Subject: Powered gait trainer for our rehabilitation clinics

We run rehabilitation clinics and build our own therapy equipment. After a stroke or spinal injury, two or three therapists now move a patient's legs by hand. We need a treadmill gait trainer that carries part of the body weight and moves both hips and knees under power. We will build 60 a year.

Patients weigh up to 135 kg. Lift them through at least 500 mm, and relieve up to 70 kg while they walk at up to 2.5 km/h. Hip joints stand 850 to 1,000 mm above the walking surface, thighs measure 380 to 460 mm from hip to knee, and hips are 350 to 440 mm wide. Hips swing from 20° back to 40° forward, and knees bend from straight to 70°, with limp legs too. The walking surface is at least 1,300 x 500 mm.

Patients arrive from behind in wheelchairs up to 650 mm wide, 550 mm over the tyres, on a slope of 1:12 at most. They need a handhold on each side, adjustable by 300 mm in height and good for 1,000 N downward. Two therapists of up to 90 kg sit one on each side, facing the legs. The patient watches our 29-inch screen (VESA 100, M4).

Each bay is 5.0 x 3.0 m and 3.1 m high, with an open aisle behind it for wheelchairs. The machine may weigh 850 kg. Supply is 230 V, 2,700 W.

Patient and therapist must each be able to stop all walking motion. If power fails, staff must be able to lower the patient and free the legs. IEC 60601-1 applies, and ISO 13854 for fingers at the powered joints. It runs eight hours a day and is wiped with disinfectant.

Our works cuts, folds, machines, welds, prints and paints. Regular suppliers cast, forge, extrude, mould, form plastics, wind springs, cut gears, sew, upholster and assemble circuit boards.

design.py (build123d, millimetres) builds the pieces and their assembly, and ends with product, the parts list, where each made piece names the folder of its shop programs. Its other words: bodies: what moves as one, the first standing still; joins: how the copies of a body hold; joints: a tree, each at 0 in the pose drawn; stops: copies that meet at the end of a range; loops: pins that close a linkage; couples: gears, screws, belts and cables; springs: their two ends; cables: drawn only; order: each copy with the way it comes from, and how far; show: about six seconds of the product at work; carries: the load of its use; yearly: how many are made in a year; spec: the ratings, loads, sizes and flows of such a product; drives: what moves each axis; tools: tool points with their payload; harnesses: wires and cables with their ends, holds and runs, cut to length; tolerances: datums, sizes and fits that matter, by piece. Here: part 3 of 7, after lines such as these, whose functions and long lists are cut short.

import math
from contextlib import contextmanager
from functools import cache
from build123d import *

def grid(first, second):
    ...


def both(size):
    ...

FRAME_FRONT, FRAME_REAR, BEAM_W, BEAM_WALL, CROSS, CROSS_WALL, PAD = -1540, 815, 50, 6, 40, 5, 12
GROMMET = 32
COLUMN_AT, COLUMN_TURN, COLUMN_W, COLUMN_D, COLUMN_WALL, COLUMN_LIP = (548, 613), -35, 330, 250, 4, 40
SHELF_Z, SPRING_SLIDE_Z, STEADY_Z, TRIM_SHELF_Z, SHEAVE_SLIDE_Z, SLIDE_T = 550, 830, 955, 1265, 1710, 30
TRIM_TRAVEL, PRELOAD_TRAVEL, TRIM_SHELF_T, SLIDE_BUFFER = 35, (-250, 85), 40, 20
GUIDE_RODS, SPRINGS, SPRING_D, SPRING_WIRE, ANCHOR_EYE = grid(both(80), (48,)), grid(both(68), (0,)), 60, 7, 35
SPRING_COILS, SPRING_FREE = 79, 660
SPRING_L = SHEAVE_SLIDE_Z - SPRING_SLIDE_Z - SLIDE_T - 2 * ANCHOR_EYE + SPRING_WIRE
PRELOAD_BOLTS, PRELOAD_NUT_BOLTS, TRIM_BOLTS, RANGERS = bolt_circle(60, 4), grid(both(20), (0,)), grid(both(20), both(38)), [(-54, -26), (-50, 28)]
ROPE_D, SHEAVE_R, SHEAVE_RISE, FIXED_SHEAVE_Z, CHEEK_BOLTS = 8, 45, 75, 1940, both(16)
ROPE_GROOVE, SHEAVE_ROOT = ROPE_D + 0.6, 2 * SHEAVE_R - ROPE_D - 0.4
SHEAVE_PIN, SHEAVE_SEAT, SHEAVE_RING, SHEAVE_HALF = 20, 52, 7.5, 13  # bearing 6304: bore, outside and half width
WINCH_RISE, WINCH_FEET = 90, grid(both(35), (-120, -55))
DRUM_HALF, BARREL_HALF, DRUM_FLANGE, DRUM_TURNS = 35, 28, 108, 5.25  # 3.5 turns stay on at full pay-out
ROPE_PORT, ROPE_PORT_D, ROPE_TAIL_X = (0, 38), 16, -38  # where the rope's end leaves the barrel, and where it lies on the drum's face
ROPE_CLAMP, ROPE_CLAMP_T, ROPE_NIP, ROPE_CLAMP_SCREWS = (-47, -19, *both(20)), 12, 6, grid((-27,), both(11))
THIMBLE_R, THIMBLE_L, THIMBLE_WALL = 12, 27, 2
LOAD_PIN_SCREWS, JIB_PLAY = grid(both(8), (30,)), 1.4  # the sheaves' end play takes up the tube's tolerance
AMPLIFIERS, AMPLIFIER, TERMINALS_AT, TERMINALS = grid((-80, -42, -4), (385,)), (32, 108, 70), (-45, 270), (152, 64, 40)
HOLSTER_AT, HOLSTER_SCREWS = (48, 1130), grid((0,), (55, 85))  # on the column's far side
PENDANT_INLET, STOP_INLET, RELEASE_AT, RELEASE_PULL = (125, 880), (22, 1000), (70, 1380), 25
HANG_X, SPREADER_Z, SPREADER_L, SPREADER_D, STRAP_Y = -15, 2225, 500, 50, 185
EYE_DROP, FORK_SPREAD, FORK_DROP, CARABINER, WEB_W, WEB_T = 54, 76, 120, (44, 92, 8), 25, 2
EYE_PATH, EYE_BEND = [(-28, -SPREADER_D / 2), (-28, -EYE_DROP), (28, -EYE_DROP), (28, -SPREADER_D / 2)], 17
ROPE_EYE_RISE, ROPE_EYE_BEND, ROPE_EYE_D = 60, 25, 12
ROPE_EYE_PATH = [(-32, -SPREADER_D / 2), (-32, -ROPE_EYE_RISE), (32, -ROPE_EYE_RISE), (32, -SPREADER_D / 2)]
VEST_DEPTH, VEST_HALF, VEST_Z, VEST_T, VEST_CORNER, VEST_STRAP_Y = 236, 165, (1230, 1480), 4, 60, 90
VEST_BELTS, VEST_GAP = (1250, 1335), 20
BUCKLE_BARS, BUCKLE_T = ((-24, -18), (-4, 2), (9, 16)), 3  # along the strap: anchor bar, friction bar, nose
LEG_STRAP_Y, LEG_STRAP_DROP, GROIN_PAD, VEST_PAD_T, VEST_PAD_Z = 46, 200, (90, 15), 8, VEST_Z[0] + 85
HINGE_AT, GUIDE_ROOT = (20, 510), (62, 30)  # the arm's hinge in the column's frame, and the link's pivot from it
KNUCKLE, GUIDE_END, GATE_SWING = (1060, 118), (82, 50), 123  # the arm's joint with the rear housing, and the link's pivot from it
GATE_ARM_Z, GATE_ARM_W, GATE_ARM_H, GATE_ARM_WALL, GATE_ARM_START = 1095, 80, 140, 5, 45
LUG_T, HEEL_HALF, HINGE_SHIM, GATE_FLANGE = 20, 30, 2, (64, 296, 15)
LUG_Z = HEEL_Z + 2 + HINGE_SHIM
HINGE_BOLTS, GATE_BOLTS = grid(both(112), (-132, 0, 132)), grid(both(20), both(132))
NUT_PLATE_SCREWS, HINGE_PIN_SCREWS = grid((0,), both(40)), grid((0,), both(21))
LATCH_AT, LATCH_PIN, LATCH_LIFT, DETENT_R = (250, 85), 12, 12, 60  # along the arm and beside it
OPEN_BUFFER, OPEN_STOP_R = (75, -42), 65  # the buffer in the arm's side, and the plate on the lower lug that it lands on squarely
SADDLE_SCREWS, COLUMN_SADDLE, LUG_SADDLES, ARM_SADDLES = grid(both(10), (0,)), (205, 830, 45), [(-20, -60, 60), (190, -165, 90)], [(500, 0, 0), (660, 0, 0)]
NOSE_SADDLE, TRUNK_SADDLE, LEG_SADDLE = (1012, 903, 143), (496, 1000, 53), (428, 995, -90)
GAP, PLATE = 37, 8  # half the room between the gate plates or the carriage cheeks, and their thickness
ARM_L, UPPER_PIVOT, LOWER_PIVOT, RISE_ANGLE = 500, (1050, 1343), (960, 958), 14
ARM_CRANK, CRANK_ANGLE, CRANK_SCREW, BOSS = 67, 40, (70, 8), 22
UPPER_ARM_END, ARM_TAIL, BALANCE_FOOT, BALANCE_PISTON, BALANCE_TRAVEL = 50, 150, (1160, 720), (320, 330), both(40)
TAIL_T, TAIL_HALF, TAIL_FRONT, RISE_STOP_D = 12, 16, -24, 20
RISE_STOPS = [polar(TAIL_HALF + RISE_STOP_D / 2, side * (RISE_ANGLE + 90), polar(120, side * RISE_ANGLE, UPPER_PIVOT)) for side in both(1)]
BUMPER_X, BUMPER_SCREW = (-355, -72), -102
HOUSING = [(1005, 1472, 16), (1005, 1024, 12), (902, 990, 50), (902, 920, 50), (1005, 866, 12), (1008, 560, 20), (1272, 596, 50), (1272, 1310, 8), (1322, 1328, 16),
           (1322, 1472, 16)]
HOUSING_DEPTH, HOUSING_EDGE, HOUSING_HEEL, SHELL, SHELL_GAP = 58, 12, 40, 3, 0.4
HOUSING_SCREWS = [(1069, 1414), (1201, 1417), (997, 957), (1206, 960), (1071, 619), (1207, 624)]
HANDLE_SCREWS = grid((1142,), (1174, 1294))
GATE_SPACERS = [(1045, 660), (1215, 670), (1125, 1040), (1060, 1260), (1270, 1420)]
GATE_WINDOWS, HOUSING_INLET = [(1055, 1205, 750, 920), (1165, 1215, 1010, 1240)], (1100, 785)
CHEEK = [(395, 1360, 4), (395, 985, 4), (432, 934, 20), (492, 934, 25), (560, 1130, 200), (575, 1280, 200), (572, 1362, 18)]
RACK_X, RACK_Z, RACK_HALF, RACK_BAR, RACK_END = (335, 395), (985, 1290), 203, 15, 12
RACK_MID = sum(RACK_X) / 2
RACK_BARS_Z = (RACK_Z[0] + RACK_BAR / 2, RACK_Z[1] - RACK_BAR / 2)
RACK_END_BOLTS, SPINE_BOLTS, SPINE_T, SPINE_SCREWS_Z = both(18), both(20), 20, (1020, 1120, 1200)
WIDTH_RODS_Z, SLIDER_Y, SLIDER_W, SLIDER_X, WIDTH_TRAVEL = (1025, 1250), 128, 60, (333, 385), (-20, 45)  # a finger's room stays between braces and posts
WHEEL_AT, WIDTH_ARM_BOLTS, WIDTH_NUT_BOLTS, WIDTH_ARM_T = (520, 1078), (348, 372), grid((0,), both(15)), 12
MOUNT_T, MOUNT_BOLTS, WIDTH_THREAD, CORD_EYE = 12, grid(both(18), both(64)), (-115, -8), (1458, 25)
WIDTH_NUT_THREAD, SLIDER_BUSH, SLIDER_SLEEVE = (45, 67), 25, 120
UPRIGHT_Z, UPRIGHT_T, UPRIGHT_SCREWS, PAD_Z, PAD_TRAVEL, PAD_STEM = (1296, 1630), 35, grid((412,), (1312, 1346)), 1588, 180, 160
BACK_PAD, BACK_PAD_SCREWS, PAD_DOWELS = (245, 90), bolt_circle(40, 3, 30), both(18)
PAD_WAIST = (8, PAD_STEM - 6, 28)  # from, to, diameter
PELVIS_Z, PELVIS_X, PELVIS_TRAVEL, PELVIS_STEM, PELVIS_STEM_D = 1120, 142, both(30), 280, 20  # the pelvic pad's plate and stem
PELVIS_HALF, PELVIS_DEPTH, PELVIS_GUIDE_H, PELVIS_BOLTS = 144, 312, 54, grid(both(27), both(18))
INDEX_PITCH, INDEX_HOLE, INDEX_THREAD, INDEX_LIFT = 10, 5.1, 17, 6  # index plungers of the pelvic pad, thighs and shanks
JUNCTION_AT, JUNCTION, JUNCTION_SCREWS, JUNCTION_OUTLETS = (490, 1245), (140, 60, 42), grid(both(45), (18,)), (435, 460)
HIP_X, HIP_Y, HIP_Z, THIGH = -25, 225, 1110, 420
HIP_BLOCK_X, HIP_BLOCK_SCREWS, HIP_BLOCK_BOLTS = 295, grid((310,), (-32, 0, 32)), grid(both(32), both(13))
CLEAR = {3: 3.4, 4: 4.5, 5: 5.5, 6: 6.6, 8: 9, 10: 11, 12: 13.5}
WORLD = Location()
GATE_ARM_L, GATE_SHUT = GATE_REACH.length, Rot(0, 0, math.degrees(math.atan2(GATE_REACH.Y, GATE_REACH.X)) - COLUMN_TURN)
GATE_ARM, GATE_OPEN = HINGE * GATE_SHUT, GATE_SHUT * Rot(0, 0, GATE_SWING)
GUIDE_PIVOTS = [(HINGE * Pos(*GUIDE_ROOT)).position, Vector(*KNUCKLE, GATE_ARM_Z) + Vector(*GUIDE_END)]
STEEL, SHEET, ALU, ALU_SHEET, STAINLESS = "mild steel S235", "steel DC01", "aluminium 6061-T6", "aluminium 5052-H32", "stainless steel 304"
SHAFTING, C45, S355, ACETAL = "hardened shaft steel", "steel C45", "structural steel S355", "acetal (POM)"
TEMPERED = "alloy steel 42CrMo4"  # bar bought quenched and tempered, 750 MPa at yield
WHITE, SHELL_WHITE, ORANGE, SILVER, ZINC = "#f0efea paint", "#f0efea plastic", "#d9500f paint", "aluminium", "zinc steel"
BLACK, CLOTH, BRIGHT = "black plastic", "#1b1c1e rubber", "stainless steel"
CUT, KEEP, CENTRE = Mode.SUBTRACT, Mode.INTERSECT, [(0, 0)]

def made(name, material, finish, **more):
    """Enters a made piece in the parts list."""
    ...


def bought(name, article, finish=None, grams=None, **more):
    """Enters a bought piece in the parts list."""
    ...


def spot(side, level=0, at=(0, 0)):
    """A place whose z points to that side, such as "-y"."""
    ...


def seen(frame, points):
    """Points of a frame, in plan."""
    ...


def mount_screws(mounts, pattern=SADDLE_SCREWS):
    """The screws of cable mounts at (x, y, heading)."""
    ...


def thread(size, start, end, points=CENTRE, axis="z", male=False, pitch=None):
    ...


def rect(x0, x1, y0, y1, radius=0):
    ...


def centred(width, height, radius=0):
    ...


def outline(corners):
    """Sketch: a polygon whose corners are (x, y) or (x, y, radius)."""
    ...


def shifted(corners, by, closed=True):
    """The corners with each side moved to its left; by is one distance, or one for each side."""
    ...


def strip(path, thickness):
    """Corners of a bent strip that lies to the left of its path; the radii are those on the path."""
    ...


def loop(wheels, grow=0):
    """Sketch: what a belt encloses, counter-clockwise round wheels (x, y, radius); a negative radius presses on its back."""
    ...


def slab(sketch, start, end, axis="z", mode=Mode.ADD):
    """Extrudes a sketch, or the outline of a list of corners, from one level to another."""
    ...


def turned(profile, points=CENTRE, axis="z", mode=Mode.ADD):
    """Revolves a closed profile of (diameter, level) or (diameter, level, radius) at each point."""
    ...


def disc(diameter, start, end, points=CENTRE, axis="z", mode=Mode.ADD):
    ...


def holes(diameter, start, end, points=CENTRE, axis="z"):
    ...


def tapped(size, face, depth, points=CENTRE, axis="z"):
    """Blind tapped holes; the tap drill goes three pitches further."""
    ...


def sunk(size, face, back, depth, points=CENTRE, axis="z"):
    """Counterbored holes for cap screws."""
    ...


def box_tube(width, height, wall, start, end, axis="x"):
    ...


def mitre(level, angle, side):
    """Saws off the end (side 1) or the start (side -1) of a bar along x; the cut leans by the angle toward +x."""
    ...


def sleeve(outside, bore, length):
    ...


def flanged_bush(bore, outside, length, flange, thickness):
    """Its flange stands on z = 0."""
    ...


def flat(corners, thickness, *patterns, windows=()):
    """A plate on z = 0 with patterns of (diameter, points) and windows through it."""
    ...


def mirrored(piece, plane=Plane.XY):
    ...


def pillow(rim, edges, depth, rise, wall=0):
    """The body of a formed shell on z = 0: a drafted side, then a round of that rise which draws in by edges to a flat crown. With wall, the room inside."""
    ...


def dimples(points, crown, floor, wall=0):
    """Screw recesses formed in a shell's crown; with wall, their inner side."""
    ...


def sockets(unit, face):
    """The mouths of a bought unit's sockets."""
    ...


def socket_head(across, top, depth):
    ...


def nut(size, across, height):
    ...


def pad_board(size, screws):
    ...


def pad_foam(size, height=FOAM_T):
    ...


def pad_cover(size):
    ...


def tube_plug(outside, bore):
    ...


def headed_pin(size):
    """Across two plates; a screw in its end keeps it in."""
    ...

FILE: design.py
@made("Relief spring", "spring steel", "blackened steel")
def make_relief_spring():  # DH wire, 2 N/mm; the loops rise on a radius over two wires, and are stress-relieved with the coils
    wire = (SPRING_COILS + 2) * math.pi * (SPRING_D - SPRING_WIRE)
    bore = round(math.sqrt(SPRING_D ** 2 - SPRING_WIRE ** 2 * wire / SPRING_L), 1)
    return sleeve(SPRING_D, bore, SPRING_L)


@bought("Spring anchor", "lifting eye bolt DIN 580 M10", ZINC, 110, threads=thread(10, 0, -17, male=True))
def make_spring_anchor():
    with BuildPart() as part:
        turned([(0, -17), (10, -17), (10, 0), (25, 0), (25, 4), (16, 8), (0, 8)])
        with Locations(spot("+x", 0, (0, ANCHOR_EYE - 12.4))):
            Torus(17.4, 5)
    return part.part


PRELOAD = "lead screw drive Tr16x4, 2000 N, with worm gear motor 48 V 100 W and encoder"


@bought("Preload motor", PRELOAD, "dark grey paint", 2100, threads=thread(6, 0, -12, PRELOAD_BOLTS))
def make_preload_motor():
    with BuildPart() as part:
        slab(centred(70, 70, 8), -65, 0)
        disc(52, -100, -35, [(-8, -35)], "y")
        holes(16.2, -40, 0)
        holes(6, -12, 0, PRELOAD_BOLTS)
    return part.part


@bought("Preload screw", PRELOAD, "steel", 650)
def make_preload_screw():
    with BuildPart() as part:
        disc(16, -39.9, STEADY_Z - SHELF_Z - 0.2)
        disc(12, 0, STEADY_Z - SHELF_Z + 20)
    return part.part


@bought("Preload nut", PRELOAD, "bronze", 230)
def make_preload_nut():
    with BuildPart() as part:
        turned([(16.1, -25), (28, -25), (28, 0), (54, 0), (54, 10), (16.1, 10)])
        sunk(5, 10, 0, 6, PRELOAD_NUT_BOLTS)
    return part.part


TRIM = "ball screw servo actuator 48 V 400 W, 1500 N peak, 80 mm stroke, with encoder"
TRIM_L = SHEAVE_SLIDE_Z - TRIM_TRAVEL - TRIM_SHELF_Z - TRIM_SHELF_T


@bought("Trim actuator", TRIM, "dark grey paint", 3200)
def make_trim_actuator():
    with BuildPart() as part:
        slab(centred(58, 58, 6), 0, TRIM_L)
        slab(centred(58, 92, 6), 0, 10)
        holes(CLEAR[6], 0, 10, TRIM_BOLTS)
        holes(22.1, TRIM_L - 140, TRIM_L)
    return part.part


@bought("Trim rod", TRIM, "chrome", 380, threads=thread(10, 0, -20))
def make_trim_rod():
    with BuildPart() as part:
        disc(22, -135, 0)
        holes(10, -20, 0)
        for side in both(1):  # spanner flats
            slab(rect(side * 9.5, side * 12, *both(11)), -14, 0, mode=CUT)
    return part.part


WINCH = "winch bevel gear motor 48 V 250 W, 80 N m, 12 rpm, with spring brake and release lever, centrifugal lowering brake, encoder and drum limit switch"
WINCH_RELEASE = (0, -88, WINCH_RISE + 250)  # where the release cable's sheath is seated


@bought("Winch motor", WINCH, "dark grey paint", 7200)
def make_winch_motor():
    with BuildPart() as part:
        slab(rect(*both(45), -130, -45, 6), 0, 10)
        slab(rect(*both(22), -130, -45), 10, 50)
        disc(96, -108, -67, [(0, WINCH_RISE)], "y")
        disc(52, -130, -45, [(0, WINCH_RISE)], "y")
        slab(rect(*both(22), -130, -45), 50, WINCH_RISE)
        disc(80, WINCH_RISE + 35, WINCH_RISE + 230, [(0, -88)])
        disc(12, WINCH_RISE + 230, WINCH_RELEASE[2], [WINCH_RELEASE[:2]])
        holes(CLEAR[8] + 0.5, 0, 10, WINCH_FEET)
        holes(25.1, -110, -45, [(0, WINCH_RISE)], "y")
    return part.part


@bought("Winch shaft", WINCH, "steel", 600, threads=thread(8, 35, 17))
def make_winch_shaft():
    with BuildPart() as part:
        turned([(0, -109.9), (25, -109.9), (25, -44.9), (32, -44.9), (32, -35), (25, -35), (25, 35), (8, 35), (8, 17), (0, 17)])
        slab(rect(8, 15.5, *both(4)), -30, 30)  # DIN 6885 key 8 x 7
    return part.part


@made("Winch drum", ALU, SILVER)
def make_winch_drum():
    barrel, port = 2 * SHEAVE_R - ROPE_D, BARREL_HALF - 1.5 * ROPE_D
    with BuildPart() as part:
        turned([(26, -DRUM_HALF), (DRUM_FLANGE, -DRUM_HALF), (DRUM_FLANGE, -BARREL_HALF), (barrel, -BARREL_HALF), (barrel, BARREL_HALF), (DRUM_FLANGE, BARREL_HALF),
                (DRUM_FLANGE, DRUM_HALF), (25, DRUM_HALF), (25, 0.5 - DRUM_HALF)])
        slab(rect(0, 15.8, *both(4)), *both(DRUM_HALF), mode=CUT)
        turned([(0, port - 0.3 * ROPE_PORT_D), (ROPE_PORT_D, port), (ROPE_PORT_D, DRUM_HALF), (0, DRUM_HALF)], [ROPE_PORT], mode=CUT)
        tapped(8, DRUM_HALF, -16, ROPE_CLAMP_SCREWS)
    return part.part


@made("Rope clamp", ALU, SILVER)
def make_rope_clamp():  # screwed home, it squeezes the rope's end by a quarter
    with BuildPart() as part:
        slab(rect(*ROPE_CLAMP, 4), 0, ROPE_CLAMP_T)
        slab(rect(ROPE_TAIL_X - 3.5, ROPE_TAIL_X + 3.5, *both(DRUM_FLANGE / 2)), 0, ROPE_NIP, mode=CUT)
        holes(CLEAR[8], 0, ROPE_CLAMP_T, ROPE_CLAMP_SCREWS)
    return part.part


@bought("End washer", "washer 8.4 x 35 x 3", ZINC, 20)
def make_end_washer():
    return sleeve(35, 8.4, 3)


RELEASE = "Bowden pull cable with red tee handle and M12 x 1 bulkhead sleeve, spring return"


@bought("Release sleeve", RELEASE, ZINC, 40, threads=thread(12, 0, -16, male=True, pitch=1))
def make_release_sleeve():
    with BuildPart() as part:
        turned([(0, -45), (10, -45), (10, -16), (12, -16), (12, 0), (19, 0), (19, 5), (5.05, 5), (5.05, RELEASE_PULL - 35), (7.05, RELEASE_PULL - 35), (7.05, -41), (0, -41)])
    return part.part


@bought("Release handle", RELEASE, "red plastic", 45)
def make_release_handle():  # pulled, it lifts the winch's brake, and the patient sinks without power
    with BuildPart() as part:
        turned([(0, -41), (7, -41), (7, -35), (5, -35), (5, 6), (14, 6), (14, 32), (0, 32)])
        slab(rect(*both(35), 30, 44, 6), *both(8), "x")
    return part.part


PENDANT = "two-button hoist pendant 24 V, hold to run, with M8 socket and wall holster"


@bought("Pendant holster", PENDANT, "grey plastic", 50)
def make_pendant_holster():
    with BuildPart() as part:
        slab(rect(*both(28), 0, 100, 4), 0, 3)
        slab(rect(*both(28), 0, 46, 4), 0, 40, "y")
        slab(rect(*both(24.5), 7.5, 42.5, 4), 3, 40, "y", CUT)
        slab(rect(*both(9), 16, 46), 0, 40, "y", CUT)
        holes(CLEAR[4], 0, 3, HOLSTER_SCREWS)
    return part.part


@bought("Pendant", PENDANT, "grey plastic", 160)
def make_pendant():
    with BuildPart() as part:
        slab(rect(*both(24), 8, 42, 5), 3, 125, "y")
        disc(20, 42, 45, grid((0,), (68, 100)))
    return part.part


@bought("Amplifier", "servo amplifier 48 V 10 A with CAN, brake output and analogue inputs", "dark grey paint", 350)
def make_amplifier():
    with BuildPart() as part:
        slab(centred(*AMPLIFIER[:2], 2), 0, AMPLIFIER[2])
        slab(centred(32, 138, 3), 0, 3)
        holes(6, 0, 3, grid((0,), both(62)))
        sockets("Amplifier", AMPLIFIER[2])
    return part.part


@bought("Terminal block", "terminal strip 48 V 40 A with fuse terminals and a safety relay, 24 V and CAN", "grey plastic", 220)
def make_terminal_block():
    with BuildPart() as part:
        slab(centred(*TERMINALS[:2], 2), 0, TERMINALS[2])
        slab(centred(30, 88, 3), 0, 3)
        holes(6, 0, 3, grid((0,), both(38)))
        sockets("Terminal block", TERMINALS[2])
    return part.part


def barrel_sensor(length):
    with BuildPart() as part:
        disc(12, 0, length)
        disc(9, length, length + 6)
    return part.part


@bought("Ultrasonic sensor", "ultrasonic distance sensor M12 x 1, 30 to 400 mm, 24 V, 0-10 V", "brass", 25, threads=thread(12, 0, 45, male=True, pitch=1))
def make_ultrasonic_sensor():
    return barrel_sensor(45)


@bought("Proximity switch", "two-wire safety proximity switch M12 x 1, 24 V, 8 mm range", "brass", 25, threads=thread(12, 0, 35, male=True, pitch=1))
def make_proximity_switch():
    return barrel_sensor(35)


@bought("Pull-cord switch", "pull-cord stop switch M12 x 1, 24 V, two NC contacts", "red plastic", 35, threads=thread(12, 0, 20, male=True, pitch=1))
def make_pull_cord_switch():
    with BuildPart() as part:
        turned([(0, -34), (6, -34), (6, -24), (24, -22), (24, 0), (12, 0), (12, 20), (0, 20)])
    return part.part


# ---------------------------------------------------------------- spreader bar and harness
@made("Spreader bar", STEEL, "#5a4a3e paint")
def make_spreader_bar():
    return sleeve(SPREADER_D, SPREADER_D - 6, SPREADER_L - 12)


@bought("Spreader plug", "ribbed tube plug 50 x 3", "#5a4a3e plastic", 14, material="LDPE")
def make_spreader_plug():
    return tube_plug(SPREADER_D, SPREADER_D - 6)


def bent_rod(points, radius, diameter, close=False):
    with BuildPart() as part:
        with BuildLine() as path:
            FilletPolyline(*points, radius=radius, close=close)
        with BuildSketch(Plane(path.wire() @ 0, z_dir=path.wire() % 0)):
            Circle(diameter / 2)
        sweep(path=path.wire())
    return part.part


@made("Spreader eye", STEEL, "#5a4a3e paint")
def make_spreader_eye():
    return bent_rod(EYE_PATH, EYE_BEND, CARABINER[2])


@made("Rope eye", STEEL, "#5a4a3e paint")
def make_rope_eye():
    return bent_rod(ROPE_EYE_PATH, ROPE_EYE_BEND, ROPE_EYE_D)


@bought("Rope thimble", "stainless rope thimble for 8 mm rope", BRIGHT, 22)
def make_rope_thimble():
    eye, groove = [(0, 0, THIMBLE_R), (0, THIMBLE_L, 1)], both(ROPE_GROOVE / 2)
    with BuildPart() as part:
        slab(loop(eye, THIMBLE_WALL + ROPE_D / 2), *both(ROPE_GROOVE / 2 + 1.2))
        slab(loop(eye, THIMBLE_WALL + ROPE_D), *groove, mode=CUT)
        slab(loop(eye, THIMBLE_WALL), *groove)
        slab(loop(eye), *both(ROPE_D), mode=CUT)
    return part.part


@bought("Rope ferrule", "oval aluminium swage sleeve for 8 mm rope", SILVER, 12)
def make_rope_ferrule():  # swaged on the end of the rope's eye splice
    with BuildPart() as part:
        slab(rect(-ROPE_D, 2 * ROPE_D, *both(ROPE_D), ROPE_D), 0, 18)
        slab(rect(-ROPE_D / 2, 1.5 * ROPE_D, *both(ROPE_D / 2), ROPE_D / 2), 0, 18, mode=CUT)
    return part.part


@made("Limit disc", "galvanised steel DX51D", ZINC)
def make_limit_disc():  # rides on the rope, and trips the hoist's limit switch
    return sleeve(110, ROPE_D + 0.5, 2)


@bought("Carabiner", "screw-gate carabiner 100 x 52, 22 kN", "chrome", 110)
def make_carabiner():
    width, height, wire = CARABINER
    return bent_rod([c[:2] for c in rect(*both(width / 2), -height, 0)], 9, wire, close=True)


BITE = 0.2  # how far webbing gives where it is drawn tight
BIGHT = CARABINER[2] / 2 + WEB_T - BITE  # outside radius of webbing round a ring


def webbing(middle, width, thickness=WEB_T):
    """A strap along its middle line."""
    with BuildPart() as part:
        slab(strip(shifted(middle, -thickness / 2, closed=False), thickness), *both(width / 2))
    return part.part


# A buckle's frame: x along the strap toward the nose, y out from what it lies on.
PLY, FOLD = WEB_T + 0.2, 1.5 * WEB_T  # from one layer of webbing to the next, and the radius of its tightest turn
UNDER, BETWEEN, OVER = WEB_T / 2, WEB_T / 2 + PLY, PLY + 1.5 * WEB_T + BUCKLE_T


def laid(frame, points):
    return [(*p, FOLD) for p in seen(frame, points)]

def sewn_end(frame, seam):
    """The end of a middle line: round a buckle's anchor bar, and sewn back on itself."""
    back, front = BUCKLE_BARS[0][0] - UNDER, BUCKLE_BARS[0][1] + UNDER
    return laid(frame, [(front, UNDER), (front, OVER), (back, OVER), (back - 4, BETWEEN), (back - 6 - seam, BETWEEN)])


def threaded_end(frame, tail):
    """The end of a middle line: under a buckle's nose, round its friction bar, and out under the nose, which nips the tail."""
    back, front = BUCKLE_BARS[1][0] - UNDER, BUCKLE_BARS[1][1] + UNDER
    return laid(frame, [(back, UNDER), (back, OVER), (front, OVER), (front + 4, BETWEEN), (front + tail, BETWEEN)])


def buckle(width):
    low, (anchor, friction, nose) = PLY + WEB_T, BUCKLE_BARS
    with BuildPart() as part:
        slab(rect(anchor[0], nose[1], *both(width / 2 + 6), 5), low, low + BUCKLE_T, "y")
        for slot in ((anchor[1], friction[0]), (friction[1], nose[0])):
            slab(rect(*slot, *both(width / 2 + 0.25)), low, low + BUCKLE_T, "y", CUT)
        fillet(part.edges().filter_by(Axis.Z).filter_by_position(Axis.X, anchor[1], nose[0]), 1.4)
    return part.part


def bight(centre, lean):
    """The end of a path: webbing comes down past a ring, leaning by that angle, turns left round it, and is sewn back on itself."""
    side, seam = BIGHT + 1.5, 2 * WEB_T + 0.4
    corners = [(-side, -BIGHT), (side, -BIGHT), (side, 6), (seam - side, 22), (seam - side, 56)]
    return [(*c, BIGHT * (k < 4)) for k, c in enumerate(seen(Pos(*centre) * Rot(0, 0, lean), corners))]


def lean_to(start, centre):
    """The lean of webbing that runs from a point to the side of a ring."""
    dx, dy = start[0] - centre[0], start[1] - centre[1]
    return math.degrees(math.atan2(-dx, dy) - math.asin((BIGHT + 1.5) / math.hypot(dx, dy)))


FORK_NECK, FORK_RING = (-WEB_T - 0.2, -20), (-FORK_SPREAD, -FORK_DROP)


@made("Fork strap", "fabric", CLOTH)
def make_fork_strap():
    front = [(-BIGHT - 1.5, BIGHT, BIGHT), (-BIGHT - 1.5, -6, BIGHT), (*FORK_NECK, BIGHT), *bight(FORK_RING, lean_to(FORK_NECK, FORK_RING))]
    with BuildPart() as part:
        slab(strip([(-x, y, r) for x, y, r in front[::-1]] + front, WEB_T), *both(WEB_W / 2))
    return part.part


def fork_inside(drop):
    """Half the room between the fork strap's legs, that far under its eye."""
    (x0, y0, _), (x1, y1, _) = shifted([FORK_NECK, bight(FORK_RING, lean_to(FORK_NECK, FORK_RING))[0]], WEB_T, closed=False)
    return -(x0 + (x1 - x0) * (-drop - y0) / (y1 - y0))


@made("Fork tie", "fabric", CLOTH)
def make_fork_tie():
    top, low = FORK_DROP - 72, FORK_DROP - 50
    with BuildPart() as part:
        slab(strip([(-fork_inside(top), -top), (-fork_inside(low), -low, 4), (fork_inside(low), -low, 4), (fork_inside(top), -top)], WEB_T), *both(WEB_W / 2))
    return part.part


RING_Z = SPREADER_Z - EYE_DROP - FORK_DROP - CARABINER[1]


SHOULDER_REACH, SHOULDER_TOP, SHOULDER_SLANT = VEST_DEPTH / 2 - FORK_SPREAD, VEST_Z[1] - RING_Z, STRAP_Y - VEST_STRAP_Y
SHOULDER_BUCKLE = Pos(SHOULDER_REACH, SHOULDER_TOP - 20) * Rot(0, 0, 90) * Rot(180, 0, 0)


def shoulder_strap(side):
    """From a carabiner down to its buckle on the vest; it slants toward the spine, and its tail runs back up."""
    top, slant = SHOULDER_TOP, side * SHOULDER_SLANT
    edge = [(40, 0), (-65, 0), (top + 25, slant), (top - 80, slant)]
    crook = (SHOULDER_REACH + WEB_T, top + 10)
    buckled = shifted([*threaded_end(SHOULDER_BUCKLE, 90)[::-1], (SHOULDER_REACH + UNDER, top)], -UNDER, closed=False)[:-1]
    with BuildPart() as part:
        slab(strip([*buckled, (*crook, 20), *bight((0, 0), lean_to(crook, (0, 0)))], WEB_T), *both(STRAP_Y))
        slab([(y, z - WEB_W / 2) for y, z in edge] + [(y, z + WEB_W / 2) for y, z in edge[::-1]], *both(STRAP_Y), "x", KEEP)
    return part.part


@made("Shoulder strap A", "fabric", CLOTH)
def make_shoulder_strap_a():
    return shoulder_strap(1)


@made("Shoulder strap B", "fabric", CLOTH)
def make_shoulder_strap_b():
    return shoulder_strap(-1)


def band(depth, width, radius, thickness, height, gap):
    """Padding round a limb or the trunk; straps draw the gap in its front together."""
    with BuildPart() as part:
        slab(strip([(-depth / 2, -gap / 2), *centred(depth, width, radius), (-depth / 2, gap / 2)], thickness), 0, height)
    return part.part


@made("Vest", "fabric", CLOTH)
def make_vest():
    return band(VEST_DEPTH, 2 * VEST_HALF, VEST_CORNER, VEST_T, VEST_Z[1] - VEST_Z[0], VEST_GAP)


@made("Vest flap", "fabric", CLOTH)
def make_vest_flap():  # sewn along one edge, it lies behind the vest's opening
    return flat(rect(*both(70), VEST_PAD_Z, VEST_Z[1], 10), VEST_T)


BELT_BUCKLE = Pos(-VEST_DEPTH / 2, 10) * Rot(0, 0, 90)
LEG_BUCKLE = Pos(VEST_T + WEB_T - VEST_DEPTH / 2, -75) * Rot(0, 0, -90) * Rot(180, 0, 0)


@made("Vest belt", "fabric", "#2a2b2e rubber")
def make_vest_belt():  # sewn to the vest's back and sides
    around = centred(VEST_DEPTH + WEB_T, 2 * VEST_HALF + WEB_T, VEST_CORNER + UNDER)
    return webbing([*sewn_end(BELT_BUCKLE, 75)[::-1], *around, *threaded_end(BELT_BUCKLE, 110)], 2 * WEB_W)


LEG_STRAP_X = VEST_DEPTH / 2 - VEST_T - UNDER
LEG_LOOP = [(LEG_STRAP_X, -80, 60), (55, -LEG_STRAP_DROP, 50), (-55, -LEG_STRAP_DROP, 50), (-LEG_STRAP_X, -135, 30)]


@made("Leg strap", "fabric", CLOTH)
def make_leg_strap():
    return webbing([(LEG_STRAP_X, 80), *LEG_LOOP, *threaded_end(LEG_BUCKLE, 90)], 2 * WEB_W)


@made("Groin pad", "foam", CLOTH)
def make_groin_pad():  # firm closed-cell foam that lines the leg strap from groin to seat
    back, rear, front, top = LEG_LOOP
    start, end = (tuple(Vector(*a[:2]) * 0.85 + Vector(*b[:2]) * 0.15)[:2] for a, b in ((top, front), (back, rear)))
    with BuildPart() as part:
        slab(strip(shifted([start, front, rear, end], UNDER, closed=False), GROIN_PAD[1]), *both(GROIN_PAD[0] / 2))
    return part.part


@made("Vest padding", "foam", CLOTH)
def make_vest_padding():
    return band(VEST_DEPTH - 2 * VEST_T, 2 * (VEST_HALF - VEST_T), VEST_CORNER - VEST_T, VEST_PAD_T, VEST_Z[1] - VEST_PAD_Z, 150)


@made("Leg tab", "fabric", CLOTH)
def make_leg_tab():
    return webbing([(-155, UNDER), *sewn_end(WORLD, 42)], 2 * WEB_W)


@made("Side strap", "fabric", CLOTH)
def make_side_strap():  # takes the lower belt in at the hip
    return webbing([(45, UNDER), *threaded_end(WORLD, 40)], WEB_W)


@bought("Buckle", "steel ladder buckle for 25 mm webbing, 5 kN", "chrome", 20)
def make_buckle():
    return buckle(WEB_W)


@bought("Belt buckle", "steel ladder buckle for 50 mm webbing, 10 kN", "chrome", 35)
def make_belt_buckle():
    return buckle(2 * WEB_W)


@made("Buckle tab", "fabric", CLOTH)
def make_buckle_tab():
    return webbing([(-72, UNDER), *sewn_end(WORLD, 40)], WEB_W)


# ---------------------------------------------------------------- gate hinge, behind the rear housing
HINGE_SPAN = HINGE_AT[1] - COLUMN_D - PAD  # from the hinge to the bracket's flange
KEEPER, = seen(GATE_SHUT, [LATCH_AT])
DETENT, = seen(GATE_OPEN, [(DETENT_R, 0)])
# The shut gate squeezes its buffer, which loads the latch pin to one side.
SHUT_BUFFER, = seen(GATE_SHUT, [(LATCH_AT[0], -GATE_ARM_W / 2 - 19.7)])


@made("Hinge flange", STEEL, WHITE)
def make_hinge_flange():
    return flat(centred(270, 300, 8), PAD, (CLEAR[10], HINGE_BOLTS))


@made("Hinge backing plate", STEEL, WHITE)
def make_hinge_backing_plate():
    return flat(centred(280, 400, 8), 10, (10, HINGE_BOLTS), windows=[centred(140, 220, 25)])  # the hinge flange bridges the window


@made("Hinge web", STEEL, WHITE)
def make_hinge_web():
    return flat(rect(-HINGE_SPAN, -90, *both(LUG_Z)), 8)


@made("Lower hinge lug", STEEL, WHITE)
def make_lower_hinge_lug():
    with BuildPart() as part:
        slab([(-100, -HINGE_SPAN), (175, -HINGE_SPAN, 20), (290, -102, 25), (-68, 132, 25)], 0, LUG_T)
        holes(130, 0, LUG_T, [(105, -115)])
        holes(25, 0, LUG_T)
        holes(8, 0, LUG_T, [SHUT_BUFFER])
        holes(12, 0, LUG_T, [KEEPER])
        tapped(4, 0, 8, mount_screws(LUG_SADDLES))
        turned([(0, LUG_T / 2 - 5.25), (17.5, LUG_T / 2), (18, LUG_T / 2), (18, LUG_T), (0, LUG_T)], [KEEPER], mode=CUT)
    return part.part


@made("Upper hinge lug", STEEL, WHITE)
def make_upper_hinge_lug():
    return flat([(-100, -HINGE_SPAN), (100, -HINGE_SPAN), (80, 84, 30), (-36, 84, 30)], LUG_T, (25, CENTRE), (6, HINGE_PIN_SCREWS), (12, [GUIDE_ROOT, DETENT]))


@made("Gate lug", STEEL, WHITE)
def make_gate_lug():
    root, half, (x, y) = GAP + PLATE + GATE_FLANGE[2] - KNUCKLE[1], GATE_FLANGE[0] / 2, GUIDE_END
    corners = [(-half, root), (half, root), (x + 22, y - 16, 16), (x + 22, y + 22, 20), (-half, 32, 30)]
    return flat(corners, LUG_T, (25, CENTRE), (6, HINGE_PIN_SCREWS), (12, [GUIDE_END]))


@made("Hinge pin", C45, ZINC)
def make_hinge_pin():
    length = 2 * (LUG_Z + LUG_T)
    with BuildPart() as part:
        turned([(0, -length), (23, -length), (24.97, 1 - length), (24.97, 0), (58, 0), (58, 5), (56, 6), (0, 6)])
        holes(CLEAR[6], 0, 6, HINGE_PIN_SCREWS)
    return part.part


@bought("Hinge bush", "flanged bronze bush 25 x 30 x 20", "bronze", 45)
def make_hinge_bush():
    return flanged_bush(25.04, 30, LUG_T, 39, 1.95)


@bought("Hinge shim", "shim rings DIN 988 25 x 35", "steel", 7)
def make_hinge_shim():  # a pack of 0 to 4 mm, chosen to suit the two weldments
    return sleeve(35, 25.1, HINGE_SHIM)


@made("Gate arm", STEEL, WHITE)
def make_gate_arm():
    with BuildPart() as part:
        box_tube(GATE_ARM_W, GATE_ARM_H, GATE_ARM_WALL, GATE_ARM_START, round(GATE_ARM_L) - GATE_ARM_START)
        holes(6, -GATE_ARM_H / 2, 0, [(550, 0)])  # vent
        holes(4, -GATE_ARM_H / 2, 0, mount_screws(ARM_SADDLES))
        holes(8, 0, GATE_ARM_W / 2, [OPEN_BUFFER], "y")
    return part.part


@made("Gate arm end", STEEL, WHITE)
def make_gate_arm_end():
    return flat(centred(GATE_ARM_W - 4, GATE_ARM_H - 4, 8), GATE_ARM_WALL)


@made("Gate heel", STEEL, WHITE)
def make_gate_heel():
    return flat([(-HEEL_HALF, -HEEL_HALF, 28), (150, -HEEL_HALF, 8), (150, HEEL_HALF, 8), (-HEEL_HALF, HEEL_HALF, 28)], LUG_T, (30, CENTRE), (6, [(DETENT_R, 0)]))


@made("Latch ear", STEEL, WHITE)
def make_latch_ear():
    return flat([(-25, -GATE_ARM_W / 2, 3), (25, -GATE_ARM_W / 2, 3), (25, LATCH_AT[1] + 24, 22), (-25, LATCH_AT[1] + 24, 22)], LUG_T, (20, [(0, LATCH_AT[1])]))


LATCH = "spring index plunger M20 x 1.5 with rest position, hardened 12 mm pin"


@bought("Latch body", LATCH, "blackened steel", 110, threads=thread(20, 0, -LUG_T, male=True, pitch=1.5))
def make_latch_body():
    with BuildPart() as part:
        turned([(LATCH_PIN + 0.04, -LUG_T), (20, -LUG_T), (20, 0), (25, 0), (25, 20), (8.1, 20), (8.1, LATCH_LIFT), (LATCH_PIN + 0.04, LATCH_LIFT)])
    return part.part


@bought("Latch pin", LATCH, BLACK, 60)
def make_latch_pin():
    tip = -LUG_T - LATCH_LIFT
    with BuildPart() as part:
        turned([(0, tip), (LATCH_PIN - 2, tip), (LATCH_PIN, tip + 2), (LATCH_PIN, 0), (8, 0), (8, 20), (18, 20), (18, 32), (33, 36), (33, 45, 5), (0, 45)])
    return part.part


@bought("Latch bush", "hardened bush DIN 179 12.1 x 18 x 10", "steel", 11)
def make_latch_bush():
    return sleeve(18, LATCH_PIN + 0.1, LUG_T / 2)


@bought("Latch switch", "sealed plunger safety switch M12 x 1, 24 V", "brass", 30, threads=thread(12, 4, 35, male=True, pitch=1))
def make_latch_switch():  # only the latch pin, fully home, presses its plunger
    with BuildPart() as part:
        turned([(0, 0), (6, 0), (6, 4), (12, 4), (12, 35), (9, 35), (9, 41), (0, 41)])
    return part.part


@bought("Gate detent", "ball spring plunger M12 x 22", "blackened steel", 12, threads=thread(12, 2, 24, male=True))
def make_gate_detent():  # its ball drops into the heel's hole, and holds the gate open
    with BuildPart() as part:
        turned([(0, 0), (3, 0), (7, 2), (12, 2), (12, 24), (0, 24)])
        socket_head(6, 24, 4)
    return part.part


ROD_END, ROD_END_L, ROD_END_NECK = "rod end M12, male, maintenance-free", 54, 34
GUIDE_LINK_L = round((GUIDE_PIVOTS[1] - GUIDE_PIVOTS[0]).length) - 2 * ROD_END_NECK


@made("Guide link", STEEL, ZINC)
def make_guide_link():  # its rod ends are set so that the braces stand square to the belt
    with BuildPart() as part:
        disc(20, *both(GUIDE_LINK_L / 2))
        for end in both(1):
            tapped(12, end * GUIDE_LINK_L / 2, -end * 26)
    return part.part


@bought("Rod end", ROD_END, ZINC, 70, threads=thread(12, 22, ROD_END_L, axis="x", male=True))
def make_rod_end():
    with BuildPart() as part:
        disc(32, *both(6.2))
        disc(12, 12, ROD_END_L, axis="x")
        turned([(0, -6.2), (19.04, -6.2), (22.04, -3), (22.04, 3), (19.04, 6.2), (0, 6.2)], mode=CUT)
    return part.part


@bought("Rod end ball", ROD_END, "steel", 22)
def make_rod_end_ball():
    with BuildPart() as part:
        turned([(12.02, -8), (16, -8), (19, -6.2), (22, -3), (22, 3), (19, 6.2), (16, 8), (12.02, 8)])
    return part.part


@made("Gate flange", STEEL, WHITE)
def make_gate_flange():
    return flat(centred(*GATE_FLANGE[:2], 8), GATE_FLANGE[2], (CLEAR[10], GATE_BOLTS))


@made("Gate nut plate", STEEL, ZINC)
def make_gate_nut_plate():
    return flat(centred(*GATE_FLANGE[:2], 8), 10, (10, GATE_BOLTS), (CLEAR[5], NUT_PLATE_SCREWS))


# ---------------------------------------------------------------- rear housing and parallelogram
@made("Gate plate", ALU, SILVER)
def make_gate_plate():
    corners = [(1022, 1452, 8), (1022, 1004, 20), (932, 978, 22), (932, 932, 22), (1022, 884, 20), (1024, 590, 12), (1236, 606, 16), (1240, 1335, 20), (1296, 1380, 15),
               (1296, 1452, 8)]
    with BuildPart() as part:
        slab(corners, 0, PLATE)
        for window in GATE_WINDOWS:
            slab(rect(*window, 20), 0, PLATE, mode=CUT)
        holes(12, 0, PLATE, [UPPER_PIVOT, LOWER_PIVOT, BALANCE_FOOT])
        holes(CLEAR[8], 0, PLATE, GATE_SPACERS)
        holes(14, 0, PLATE, RISE_STOPS)
        holes(CLEAR[10], 0, PLATE, seen(Pos(KNUCKLE[0], GATE_ARM_Z), GATE_BOLTS))
        holes(5, 0, PLATE, seen(Pos(KNUCKLE[0], GATE_ARM_Z), NUT_PLATE_SCREWS))
        holes(6, 0, PLATE, HOUSING_SCREWS + HANDLE_SCREWS)
        holes(4, 0, PLATE, mount_screws([NOSE_SADDLE]))
    return part.part


@made("Gate spacer", ALU, SILVER)
def make_gate_spacer():
    with BuildPart() as part:
        disc(25, *both(GAP))
        for end in both(1):
            tapped(8, end * GAP, -end * 16)
    return part.part


@made("Rise stop", TEMPERED, ZINC)
def make_rise_stop():  # the upper arm's tail lands on it before the gas spring bottoms
    end = [(RISE_STOP_D, GAP), (13.95, GAP), (13.95, GAP + PLATE - 1), (13, GAP + PLATE - 0.5), (0, GAP + PLATE - 0.5)]
    with BuildPart() as part:
        turned([(d, -z) for d, z in end[::-1]] + end)
    return part.part


HOUSING_AT = (1140, 1020)  # the shells' origin


@cache
def housing_form(wall=0):
    """The left half of the rear housing as a solid; with wall, the tool that it is formed over."""
    local = Pos(*HOUSING_AT).inverse()
    rim = [(x - HOUSING_AT[0], z - HOUSING_AT[1], r) for x, z, r in HOUSING]
    edges = [HOUSING_HEEL if k == 6 else HOUSING_EDGE for k in range(len(rim))]
    with BuildPart() as part:
        add(pillow(rim, edges, HOUSING_DEPTH, 16, wall))
        dimples(seen(local, HOUSING_SCREWS), HOUSING_DEPTH, GAP + PLATE + SHELL, wall)
    return part.part


def housing_trim(side):
    """What is routed from a housing shell: (corners, from, to) of each opening, and (diameter, points) of the holes."""
    local = Pos(*HOUSING_AT).inverse()
    def opening(x0, x1, z0, z1, radius=0):
        return rect(x0 - HOUSING_AT[0], x1 - HOUSING_AT[0], z0 - HOUSING_AT[1], z1 - HOUSING_AT[1], radius)
    nose = seen(local, [(880, 850), (978, 850), (1000, 893), (955, 970), (937, 1025), (880, 1025)])
    openings = [(opening(990, 1020, 1366, 1454), 0, 23), (nose, 0, 23)]
    drilled = [(7.5, seen(local, HOUSING_SCREWS))]
    if side == "left":
        return openings, drilled + [(17, seen(local, HANDLE_SCREWS))]
    window = opening(*(KNUCKLE[0] + x for x in both(GATE_FLANGE[0] / 2 + 3)), *(GATE_ARM_Z + z for z in both(GATE_FLANGE[1] / 2 + 3)), 10)
    return openings + [(window, 0, HOUSING_DEPTH)], drilled + [(GROMMET, seen(local, [HOUSING_INLET]))]


def trimmed_shell(form, openings, drilled):
    with BuildPart() as part:
        add(form(0))
        add(form(SHELL), mode=CUT)
        split(bisect_by=Plane.XY.offset(SHELL_GAP / 2))
        for corners, start, end in openings:
            slab(corners, start, end, mode=CUT)
        for diameter, points in drilled:
            holes(diameter, 20, 70, points)
    return part.part


@made("Left housing shell", "ABS", SHELL_WHITE)
def make_left_housing_shell():
    return trimmed_shell(housing_form, *housing_trim("left"))


@made("Right housing shell", "ABS", SHELL_WHITE)
def make_right_housing_shell():
    return mirrored(trimmed_shell(housing_form, *housing_trim("right")))


@bought("Housing washer", "EPDM washer 6.4 x 12 x 1", "grey rubber", 0.1, material="rubber")
def make_housing_washer():
    return sleeve(12, 6.4, 1)


@bought("Pull handle", "bridge handle 120 mm, for M6 cap screws", BLACK, 70)
def make_pull_handle():
    with BuildPart() as part:
        slab(strip([(70, 0), (70, 42, 18), (-70, 42, 18), (-70, 0)], 12), *both(12), "x")
        disc(24, 0, 14, grid((0,), both(60)))
        sunk(6, 42, 0, 34, grid((0,), both(60)))
    return part.part


@made("Handle spacer", ALU, SILVER)
def make_handle_spacer():
    return sleeve(15, 7, HOUSING_DEPTH - GAP - PLATE + 1)


@made("Pivot pin", TEMPERED, ZINC)
def make_pivot_pin():
    return headed_pin(12)


@made("Pin spacer", ALU, SILVER)
def make_pin_spacer():
    return sleeve(16, 13, GAP - 5)


@bought("Rope load pin", "strain-gauge load pin 20 x 89.5 with flag, 5 kN, 0-10 V", BRIGHT, 300, threads=thread(8, 0.5 - GAP - PLATE, 14 - GAP - PLATE))
def make_rope_load_pin():  # its flag holds the measuring axis on the rope's resultant, 45 degrees from plumb
    grip, shank = GAP + PLATE, SHEAVE_PIN - 0.02
    with BuildPart() as part:
        turned([(8, 0.5 - grip), (shank, 0.5 - grip), (shank, grip), (30, grip), (30, grip + 16), (0, grip + 16), (0, 14 - grip), (8, 14 - grip)])
        slab(rect(*both(14), 0, LOAD_PIN_SCREWS[0][1] + 7, 4), grip, grip + 3)
        holes(CLEAR[5], grip, grip + 3, LOAD_PIN_SCREWS)
    return part.part


@made("Arm boss", STEEL, WHITE)
def make_arm_boss():
    with BuildPart() as part:
        disc(BOSS, *both(GAP - 2.1))
        holes(16, *both(GAP))
    return part.part


@bought("Arm bush", "flanged bronze bush 12 x 16 x 15", "bronze", 14)
def make_arm_bush():
    return flanged_bush(12.04, 16, 15, 22, 2)


@made("Lower arm", STEEL, WHITE)
def make_lower_arm():
    with BuildPart() as part:
        box_tube(40, 40, 2.5, -ARM_L - 22, 22)
        holes(BOSS, *both(20), grid((-ARM_L, 0), (0,)), "y")
        holes(5, -20, 0, [(BUMPER_SCREW, 0)], "y")
    return part.part


@made("Arm bumper", "rubber", "black rubber")
def make_arm_bumper():
    return flat(rect(*BUMPER_X, *both(14), 3), 4, (CLEAR[5], [(BUMPER_SCREW, 0)]))


CRANK_L = ARM_CRANK / math.sin(math.radians(CRANK_ANGLE))
CRANK_X = ARM_CRANK / math.tan(math.radians(CRANK_ANGLE)) - ARM_L
TAIL_SLOT = rect(TAIL_FRONT - 6, UPPER_ARM_END + 20, *both(TAIL_T / 2 + 0.1), 6)  # the tail is welded into both walls


@made("Upper arm", STEEL, WHITE)
def make_upper_arm():
    with BuildPart() as part:
        box_tube(40, 50, 3, CRANK_X - 30, UPPER_ARM_END)
        mitre(CRANK_X, -CRANK_ANGLE / 2, -1)
        slab(TAIL_SLOT, *both(25), mode=CUT)
    return part.part


@made("Arm crank", STEEL, WHITE)
def make_arm_crank():
    with BuildPart() as part:
        box_tube(40, 50, 3, -22, CRANK_L + 30)
        mitre(CRANK_L, CRANK_ANGLE / 2, 1)
        holes(BOSS, *both(20), CENTRE, "y")
        holes(6, -20, 0, [CRANK_SCREW], "y")
    return part.part


@made("Arm tail", STEEL, WHITE)
def make_arm_tail():
    top = ARM_CRANK + 25
    corners = [(TAIL_FRONT, top), (TAIL_FRONT, -36, 22), (50, -36, 40), (100, -TAIL_HALF, 30), (ARM_TAIL + 14, -TAIL_HALF, 14), (ARM_TAIL + 14, TAIL_HALF, 14),
               (95, TAIL_HALF, 25), (UPPER_ARM_END, top)]
    return flat(corners, TAIL_T, (BOSS + 0.2, CENTRE), (10.1, [(ARM_TAIL, 0)]))


BALANCER = "gas traction spring 40/10, 80 mm stroke, 1700 N, eye and clevis"
BALANCER_L = math.dist(BALANCE_FOOT, (UPPER_PIVOT[0] + ARM_TAIL, UPPER_PIVOT[1]))


@bought("Balance spring", BALANCER, "black paint", 1300)
def make_balance_spring():
    with BuildPart() as part:
        low, high = (face + travel for face, travel in zip(BALANCE_PISTON, BALANCE_TRAVEL))
        turned([(0, 22), (40, 22), (40, 420), (10.1, 420), (10.1, high), (24, high), (24, low), (0, low)])
        slab([(-12, 22), (-12, -12, 12), (12, -12, 12), (12, 22)], *both(4.9), "y")
        holes(12.05, *both(5), CENTRE, "y")
    return part.part


def clevis(width, slot, reach, length, pin):
    """A fork with its pin along y at the origin, and its shank along z."""
    nose = 0.625 * width
    slab([(-width / 2, length), (-width / 2, -nose, 0.4 * width), (width / 2, -nose, 0.4 * width), (width / 2, length)], *both(width / 2), "y")
    slab(centred(width, slot), -nose, reach, mode=CUT)
    holes(pin, *both(width / 2), CENTRE, "y")


@bought("Balance spring rod", BALANCER, "chrome", 280)
def make_balance_spring_rod():
    with BuildPart() as part:
        clevis(24, 12.3, 30, 44, 10.05)
        disc(10, 44, BALANCER_L - BALANCE_PISTON[1])
        disc(23.9, *(BALANCER_L - face for face in BALANCE_PISTON))
    return part.part


# ---------------------------------------------------------------- pelvis carriage
FRONT_PIVOTS = [(x - ARM_L, z) for x, z in (UPPER_PIVOT, LOWER_PIVOT)]


@made("Carriage cheek", ALU, SILVER)
def make_carriage_cheek():
    spine = grid((RACK_X[1] + SPINE_T / 2,), SPINE_SCREWS_Z)
    return flat(CHEEK, PLATE, (12, FRONT_PIVOTS), (CLEAR[6], spine + UPRIGHT_SCREWS), (18, [WHEEL_AT]),
                (4, seen(Pos(*WHEEL_AT), WIDTH_NUT_BOLTS) + seen(Pos(*JUNCTION_AT), JUNCTION_SCREWS) + mount_screws([TRUNK_SADDLE, LEG_SADDLE])))


@made("Carriage spine", ALU, SILVER)
def make_carriage_spine():
    with BuildPart() as part:
        slab(rect(*both(GAP), *RACK_Z), 0, SPINE_T)
        slab(rect(*both(16), RACK_Z[0] + 40, RACK_Z[1] - 40, 12), 0, SPINE_T, mode=CUT)
        holes(CLEAR[8], 0, SPINE_T, grid(SPINE_BOLTS, RACK_BARS_Z))
        holes(8, 0, SPINE_T, seen(Pos(0, PELVIS_Z), PELVIS_BOLTS))
        for side in both(1):
            tapped(6, side * GAP, -side * 12, grid(SPINE_SCREWS_Z, (SPINE_T / 2,)), "x")
    return part.part


@made("Rack bar", ALU, SILVER)
def make_rack_bar():
    half = RACK_X[1] - RACK_MID
    with BuildPart() as part:
        slab(centred(2 * half, 2 * RACK_HALF), *both(RACK_BAR / 2))
        tapped(8, half, -18, grid(SPINE_BOLTS, (0,)), "x")
        for side in both(1):
            tapped(6, side * RACK_HALF, -side * 14, grid(RACK_END_BOLTS, (0,)), "y")
    return part.part


@made("Rack end", ALU, SILVER)
def make_rack_end():
    with BuildPart() as part:
        slab(rect(*both(RACK_X[1] - RACK_MID), *RACK_Z, 2), 0, RACK_END)
        sunk(6, RACK_END, 0, 7, grid(RACK_END_BOLTS, RACK_BARS_Z))
        sunk(8, RACK_END, 0, 8, grid((0,), WIDTH_RODS_Z))
    return part.part


@made("Width rod", SHAFTING, "chrome")
def make_width_rod():
    with BuildPart() as part:
        disc(20, *both(RACK_HALF))
        for end in both(1):
            tapped(8, end * RACK_HALF, -end * 18)
    return part.part


@made("Width slider", ALU, SILVER)
def make_width_slider():
    with BuildPart() as part:
        slab(rect(*both(SLIDER_W / 2), WIDTH_RODS_Z[0] - 20, WIDTH_RODS_Z[1] + 20, 2), *SLIDER_X, "x")
        slab(rect(*both(18), WHEEL_AT[1] + 32, HIP_Z + 52, 12), *SLIDER_X, "x", CUT)
        holes(30, *both(SLIDER_W / 2), grid((RACK_MID,), WIDTH_RODS_Z), "y")
        tapped(8, SLIDER_X[0], 18, [(y, HIP_Z + z) for y, z in MOUNT_BOLTS], "x")
        for side in both(1):
            seat = side * (SLIDER_W / 2 - WIDTH_ARM_T)
            slab(rect(seat, side * SLIDER_W, WHEEL_AT[1] - 25, WHEEL_AT[1] + 25, 6.5), *SLIDER_X, "x", CUT)
            tapped(6, seat, -side * 11, grid(WIDTH_ARM_BOLTS, (WHEEL_AT[1],)), "y")
    return part.part


@made("Slider sleeve", ALU, SILVER)
def make_slider_sleeve():  # sets the bushes far enough apart that the width screw can't cock the slider
    with BuildPart() as part:
        turned([(24, 0), (29, 0), (30.04, 1), (30.04, SLIDER_W), (29.5, SLIDER_W + 1), (29.5, SLIDER_SLEEVE), (24, SLIDER_SLEEVE)])
    return part.part


@bought("Slider bush", "polymer plain bush 20 x 24 x 25", "#c9b458 plastic", 6)
def make_slider_bush():
    return sleeve(24, 20.08, SLIDER_BUSH)


@made("Width stop", ALU, SILVER)
def make_width_stop():  # the sliders land on it while the thigh cuffs still pass each other
    half = SLIDER_Y + SLIDER_W / 2 - SLIDER_SLEEVE + WIDTH_TRAVEL[0]
    with BuildPart() as part:
        disc(40, *both(half))
        holes(20.1, *both(half))
        holes(6, -20, 0, axis="x")
    return part.part


@made("Width arm", ALU, SILVER)
def make_width_arm():
    bolts = [(x - WHEEL_AT[0], 0) for x in WIDTH_ARM_BOLTS]
    with BuildPart() as part:
        slab([(bolts[0][0] - 12, -18, 3), (16, -16, 15), (16, 16, 15), (bolts[0][0] - 12, 18, 3)], 0, WIDTH_ARM_T)
        holes(10, 0, WIDTH_ARM_T)
        sunk(6, WIDTH_ARM_T, 0, 6.5, bolts)
    return part.part


@made("Width screw", STAINLESS, BRIGHT, threads=thread(12, *WIDTH_THREAD, male=True))
def make_width_screw():
    tip, end = WIDTH_THREAD
    with BuildPart() as part:
        turned([(0, tip), (9.6, tip), (12, tip + 1.2), (12, end), (9.4, end), (9.4, -4), (18, -4), (18, 0), (9.95, 0), (9.95, 33.5), (9, 34), (0, 34)])
        slab(rect(4, 6, *both(6)), 16, 34, mode=CUT)
    return part.part


@made("Width nut", "phosphor bronze", "bronze", threads=thread(12, *WIDTH_NUT_THREAD))
def make_width_nut():
    start, end = WIDTH_NUT_THREAD
    with BuildPart() as part:
        turned([(13, -PLATE), (17, -PLATE), (17.9, 0.5 - PLATE), (17.9, 0), (39, 0), (39, 5), (20, 5), (20, end), (12, end), (12, start), (13, start)])
        holes(CLEAR[4], 0, 5, WIDTH_NUT_BOLTS)
    return part.part


@bought("Handwheel", "spoked handwheel 100 mm, 10 mm bore, with handle", BLACK, 160, threads=thread(6, 5, 16, [(0, 8)], "x"))
def make_handwheel():
    with BuildPart() as part:
        disc(32, 0, 24)
        turned([(76, 13, 6), (104, 13, 6), (104, 27, 6), (76, 27, 6)])
        slab(centred(14, 88), 17, 23)
        turned([(0, 20), (10, 20), (10, 32), (16, 46), (14, 66, 4), (0, 66)], [(0, -44)])
        holes(10, 0, 24)
        holes(6, 0, 16, [(0, 8)], "x")
    return part.part


@made("Hip mount", ALU, SILVER)
def make_hip_mount():
    offset = HIP_Y - SLIDER_Y
    with BuildPart() as part:
        slab([(-42, -74, 6), (45, -74, 20), (offset + 26, -48, 8), (offset + 26, 48, 8), (45, 74, 20), (-42, 74, 6)], 0, MOUNT_T)
        sunk(8, 0, MOUNT_T, 7, MOUNT_BOLTS)
        sunk(6, MOUNT_T, 0, 7, [(offset + z, y) for y, z in HIP_BLOCK_BOLTS])
    return part.part


@made("Pad upright", ALU, SILVER)
def make_pad_upright():
    foot, top = UPRIGHT_Z
    with BuildPart() as part:
        slab([(-GAP, foot), (GAP, foot), (GAP, foot + 64), (20, foot + 64, 9), (20, top, 3), (-20, top, 3), (-20, foot + 64, 9), (-GAP, foot + 64)], 0, UPRIGHT_T)
        slab(rect(*both(7), PAD_Z - PAD_TRAVEL - 24, PAD_Z + 24, 7), 0, UPRIGHT_T, mode=CUT)
        for side in both(1):
            tapped(6, side * GAP, -side * 12, [(z, x - RACK_X[1]) for x, z in UPRIGHT_SCREWS], "x")
        holes(6, 0, 20, [CORD_EYE], "x")
    return part.part


@made("Pad slider", ALU, SILVER)
def make_pad_slider():
    with BuildPart() as part:
        slab(centred(36, 60, 3), 0, 12)
        slab(centred(13.8, 48, 6.9), -12, 0)
        holes(8.5, -12, 12)
        holes(5, -12, 12, grid((0,), PAD_DOWELS))
    return part.part


def dowel(diameter, length):
    with BuildPart() as part:
        disc(diameter, 0, length)
    return part.part


@bought("Dowel 5x55", "ISO2338 5x55")
def make_dowel_5x55():
    return dowel(5, 55)


@bought("Dowel 6x16", "ISO2338 6x16")
def make_dowel_6x16():
    return dowel(6, 16)


@bought("Dowel 8x60", "ISO2338 8x60")
def make_dowel_8x60():
    return dowel(8, 60)


@made("Pad stem", ALU, SILVER)
def make_pad_stem():
    start, end, waist = PAD_WAIST
    with BuildPart() as part:
        turned([(0, 0), (46, 0), (46, start), (waist, start), (waist, end), (49, end), (49, PAD_STEM), (0, PAD_STEM)])
        tapped(8, 0, 18)
        holes(5.5, 0, 8, grid(PAD_DOWELS, (0,)))
        holes(CLEAR[4], PAD_STEM - 6, PAD_STEM, BACK_PAD_SCREWS)
    return part.part


@made("Back pad board", "plywood", "black paint")
def make_back_pad_board():
    return pad_board(BACK_PAD, BACK_PAD_SCREWS)


@made("Back pad foam", "foam", "grey foam")
def make_back_pad_foam():
    return pad_foam(BACK_PAD)


@made("Back pad cover", "leather", "#26292a rubber")
def make_back_pad_cover():
    return pad_cover(BACK_PAD)


INDEX = "spring index plunger M10 x 1, hardened 5 mm pin"


@bought("Index body", INDEX, "blackened steel", 12, threads=thread(10, 0, INDEX_THREAD, male=True, pitch=1))
def make_index_body():
    top = INDEX_THREAD + 5
    with BuildPart() as part:
        turned([(5.04, 0.1), (10, 0.1), (10, INDEX_THREAD), (14, INDEX_THREAD), (14, top), (3.1, top), (3.1, 8 + INDEX_LIFT), (5.04, 8 + INDEX_LIFT)])
    return part.part

@bought("Index pin", INDEX, BLACK, 8)
def make_index_pin():
    knob = INDEX_THREAD + 5
    with BuildPart() as part:
        turned([(0, -5), (4, -5), (5, -4.5), (5, 8), (3, 8), (3, knob), (12, knob), (12, knob + 8), (21, knob + 11), (21, knob + 18, 4), (0, knob + 18)])
    return part.part


@bought("Index nut", "hexagon nut M10 x 1", "blackened steel", 9, threads=thread(10, 0, 8, pitch=1))
def make_index_nut():
    return nut(10, 16, 8)


def index_row(centre, travel):
    """Where a bar that moves through that travel has its holes."""
    return [centre - step for step in range(travel[0], travel[1] + 1, INDEX_PITCH)]


@made("Pelvis guide", ALU, SILVER)
def make_pelvis_guide():
    length, half = RACK_X[1] - RACK_X[0], PELVIS_GUIDE_H / 2
    with BuildPart() as part:
        slab(centred(2 * GAP, PELVIS_GUIDE_H, 3), 0, length)
        holes(PELVIS_STEM_D + 0.2, 0, length)
        holes(CLEAR[8], 0, length, PELVIS_BOLTS)
        holes(10, 0, half, [(0, length / 2)], "y")
        holes(6, -half, 0, [(0, length / 2)], "y")
    return part.part


PELVIS_LOCK = RACK_MID - PELVIS_X - 4
PELVIS_KEYWAY = rect(*both(3.1), PELVIS_LOCK - PELVIS_TRAVEL[1] - 3, PELVIS_LOCK - PELVIS_TRAVEL[0] + 3, 3.1)


@made("Pelvis stem", S355, ZINC)
def make_pelvis_stem():  # bright bar
    face = PELVIS_STEM_D / 2
    with BuildPart() as part:
        disc(PELVIS_STEM_D, 0, PELVIS_STEM)
        slab(PELVIS_KEYWAY, -face, 3.5 - face, "y", CUT)
        holes(INDEX_HOLE, face - INDEX_LIFT, face, grid((0,), index_row(PELVIS_LOCK, PELVIS_TRAVEL)), "y")
    return part.part


@made("Pelvis plate", S355, ZINC)
def make_pelvis_plate():
    with BuildPart() as part:
        slab(centred(2 * PELVIS_HALF, 80, 8), 0, 4)
        holes(CLEAR[4], 0, 4, BACK_PAD_SCREWS)
        for side in both(1):
            slab(Pos(side * (PELVIS_HALF - 10.5), 0) * outline(centred(5, 2 * WEB_W + 4, 1.5)), 0, 4, mode=CUT)
    return part.part


PELVIS_BUCKLE = Pos(-PELVIS_DEPTH, 0) * Rot(0, 0, 90)


def pelvis_strap(side, end):
    """Sewn round one slot of the pelvic pad's plate, it runs round the hip to the buckle in front."""
    out = PELVIS_HALF + WEB_T / 2
    way = [(-100, out - PLY), (-22, out - PLY, 6), (-4, out - 10.7, FOLD), (6, out - 10.7, FOLD), (6, out, FOLD), (-PELVIS_DEPTH - WEB_T / 2, out, 30)]
    return webbing([(x, side * y, *bend) for x, y, *bend in way] + end, 2 * WEB_W)


@made("Left pelvis strap", "fabric", CLOTH)
def make_left_pelvis_strap():
    return pelvis_strap(-1, sewn_end(PELVIS_BUCKLE, 75))


@made("Right pelvis strap", "fabric", CLOTH)
def make_right_pelvis_strap():
    return pelvis_strap(1, threaded_end(PELVIS_BUCKLE, 130))
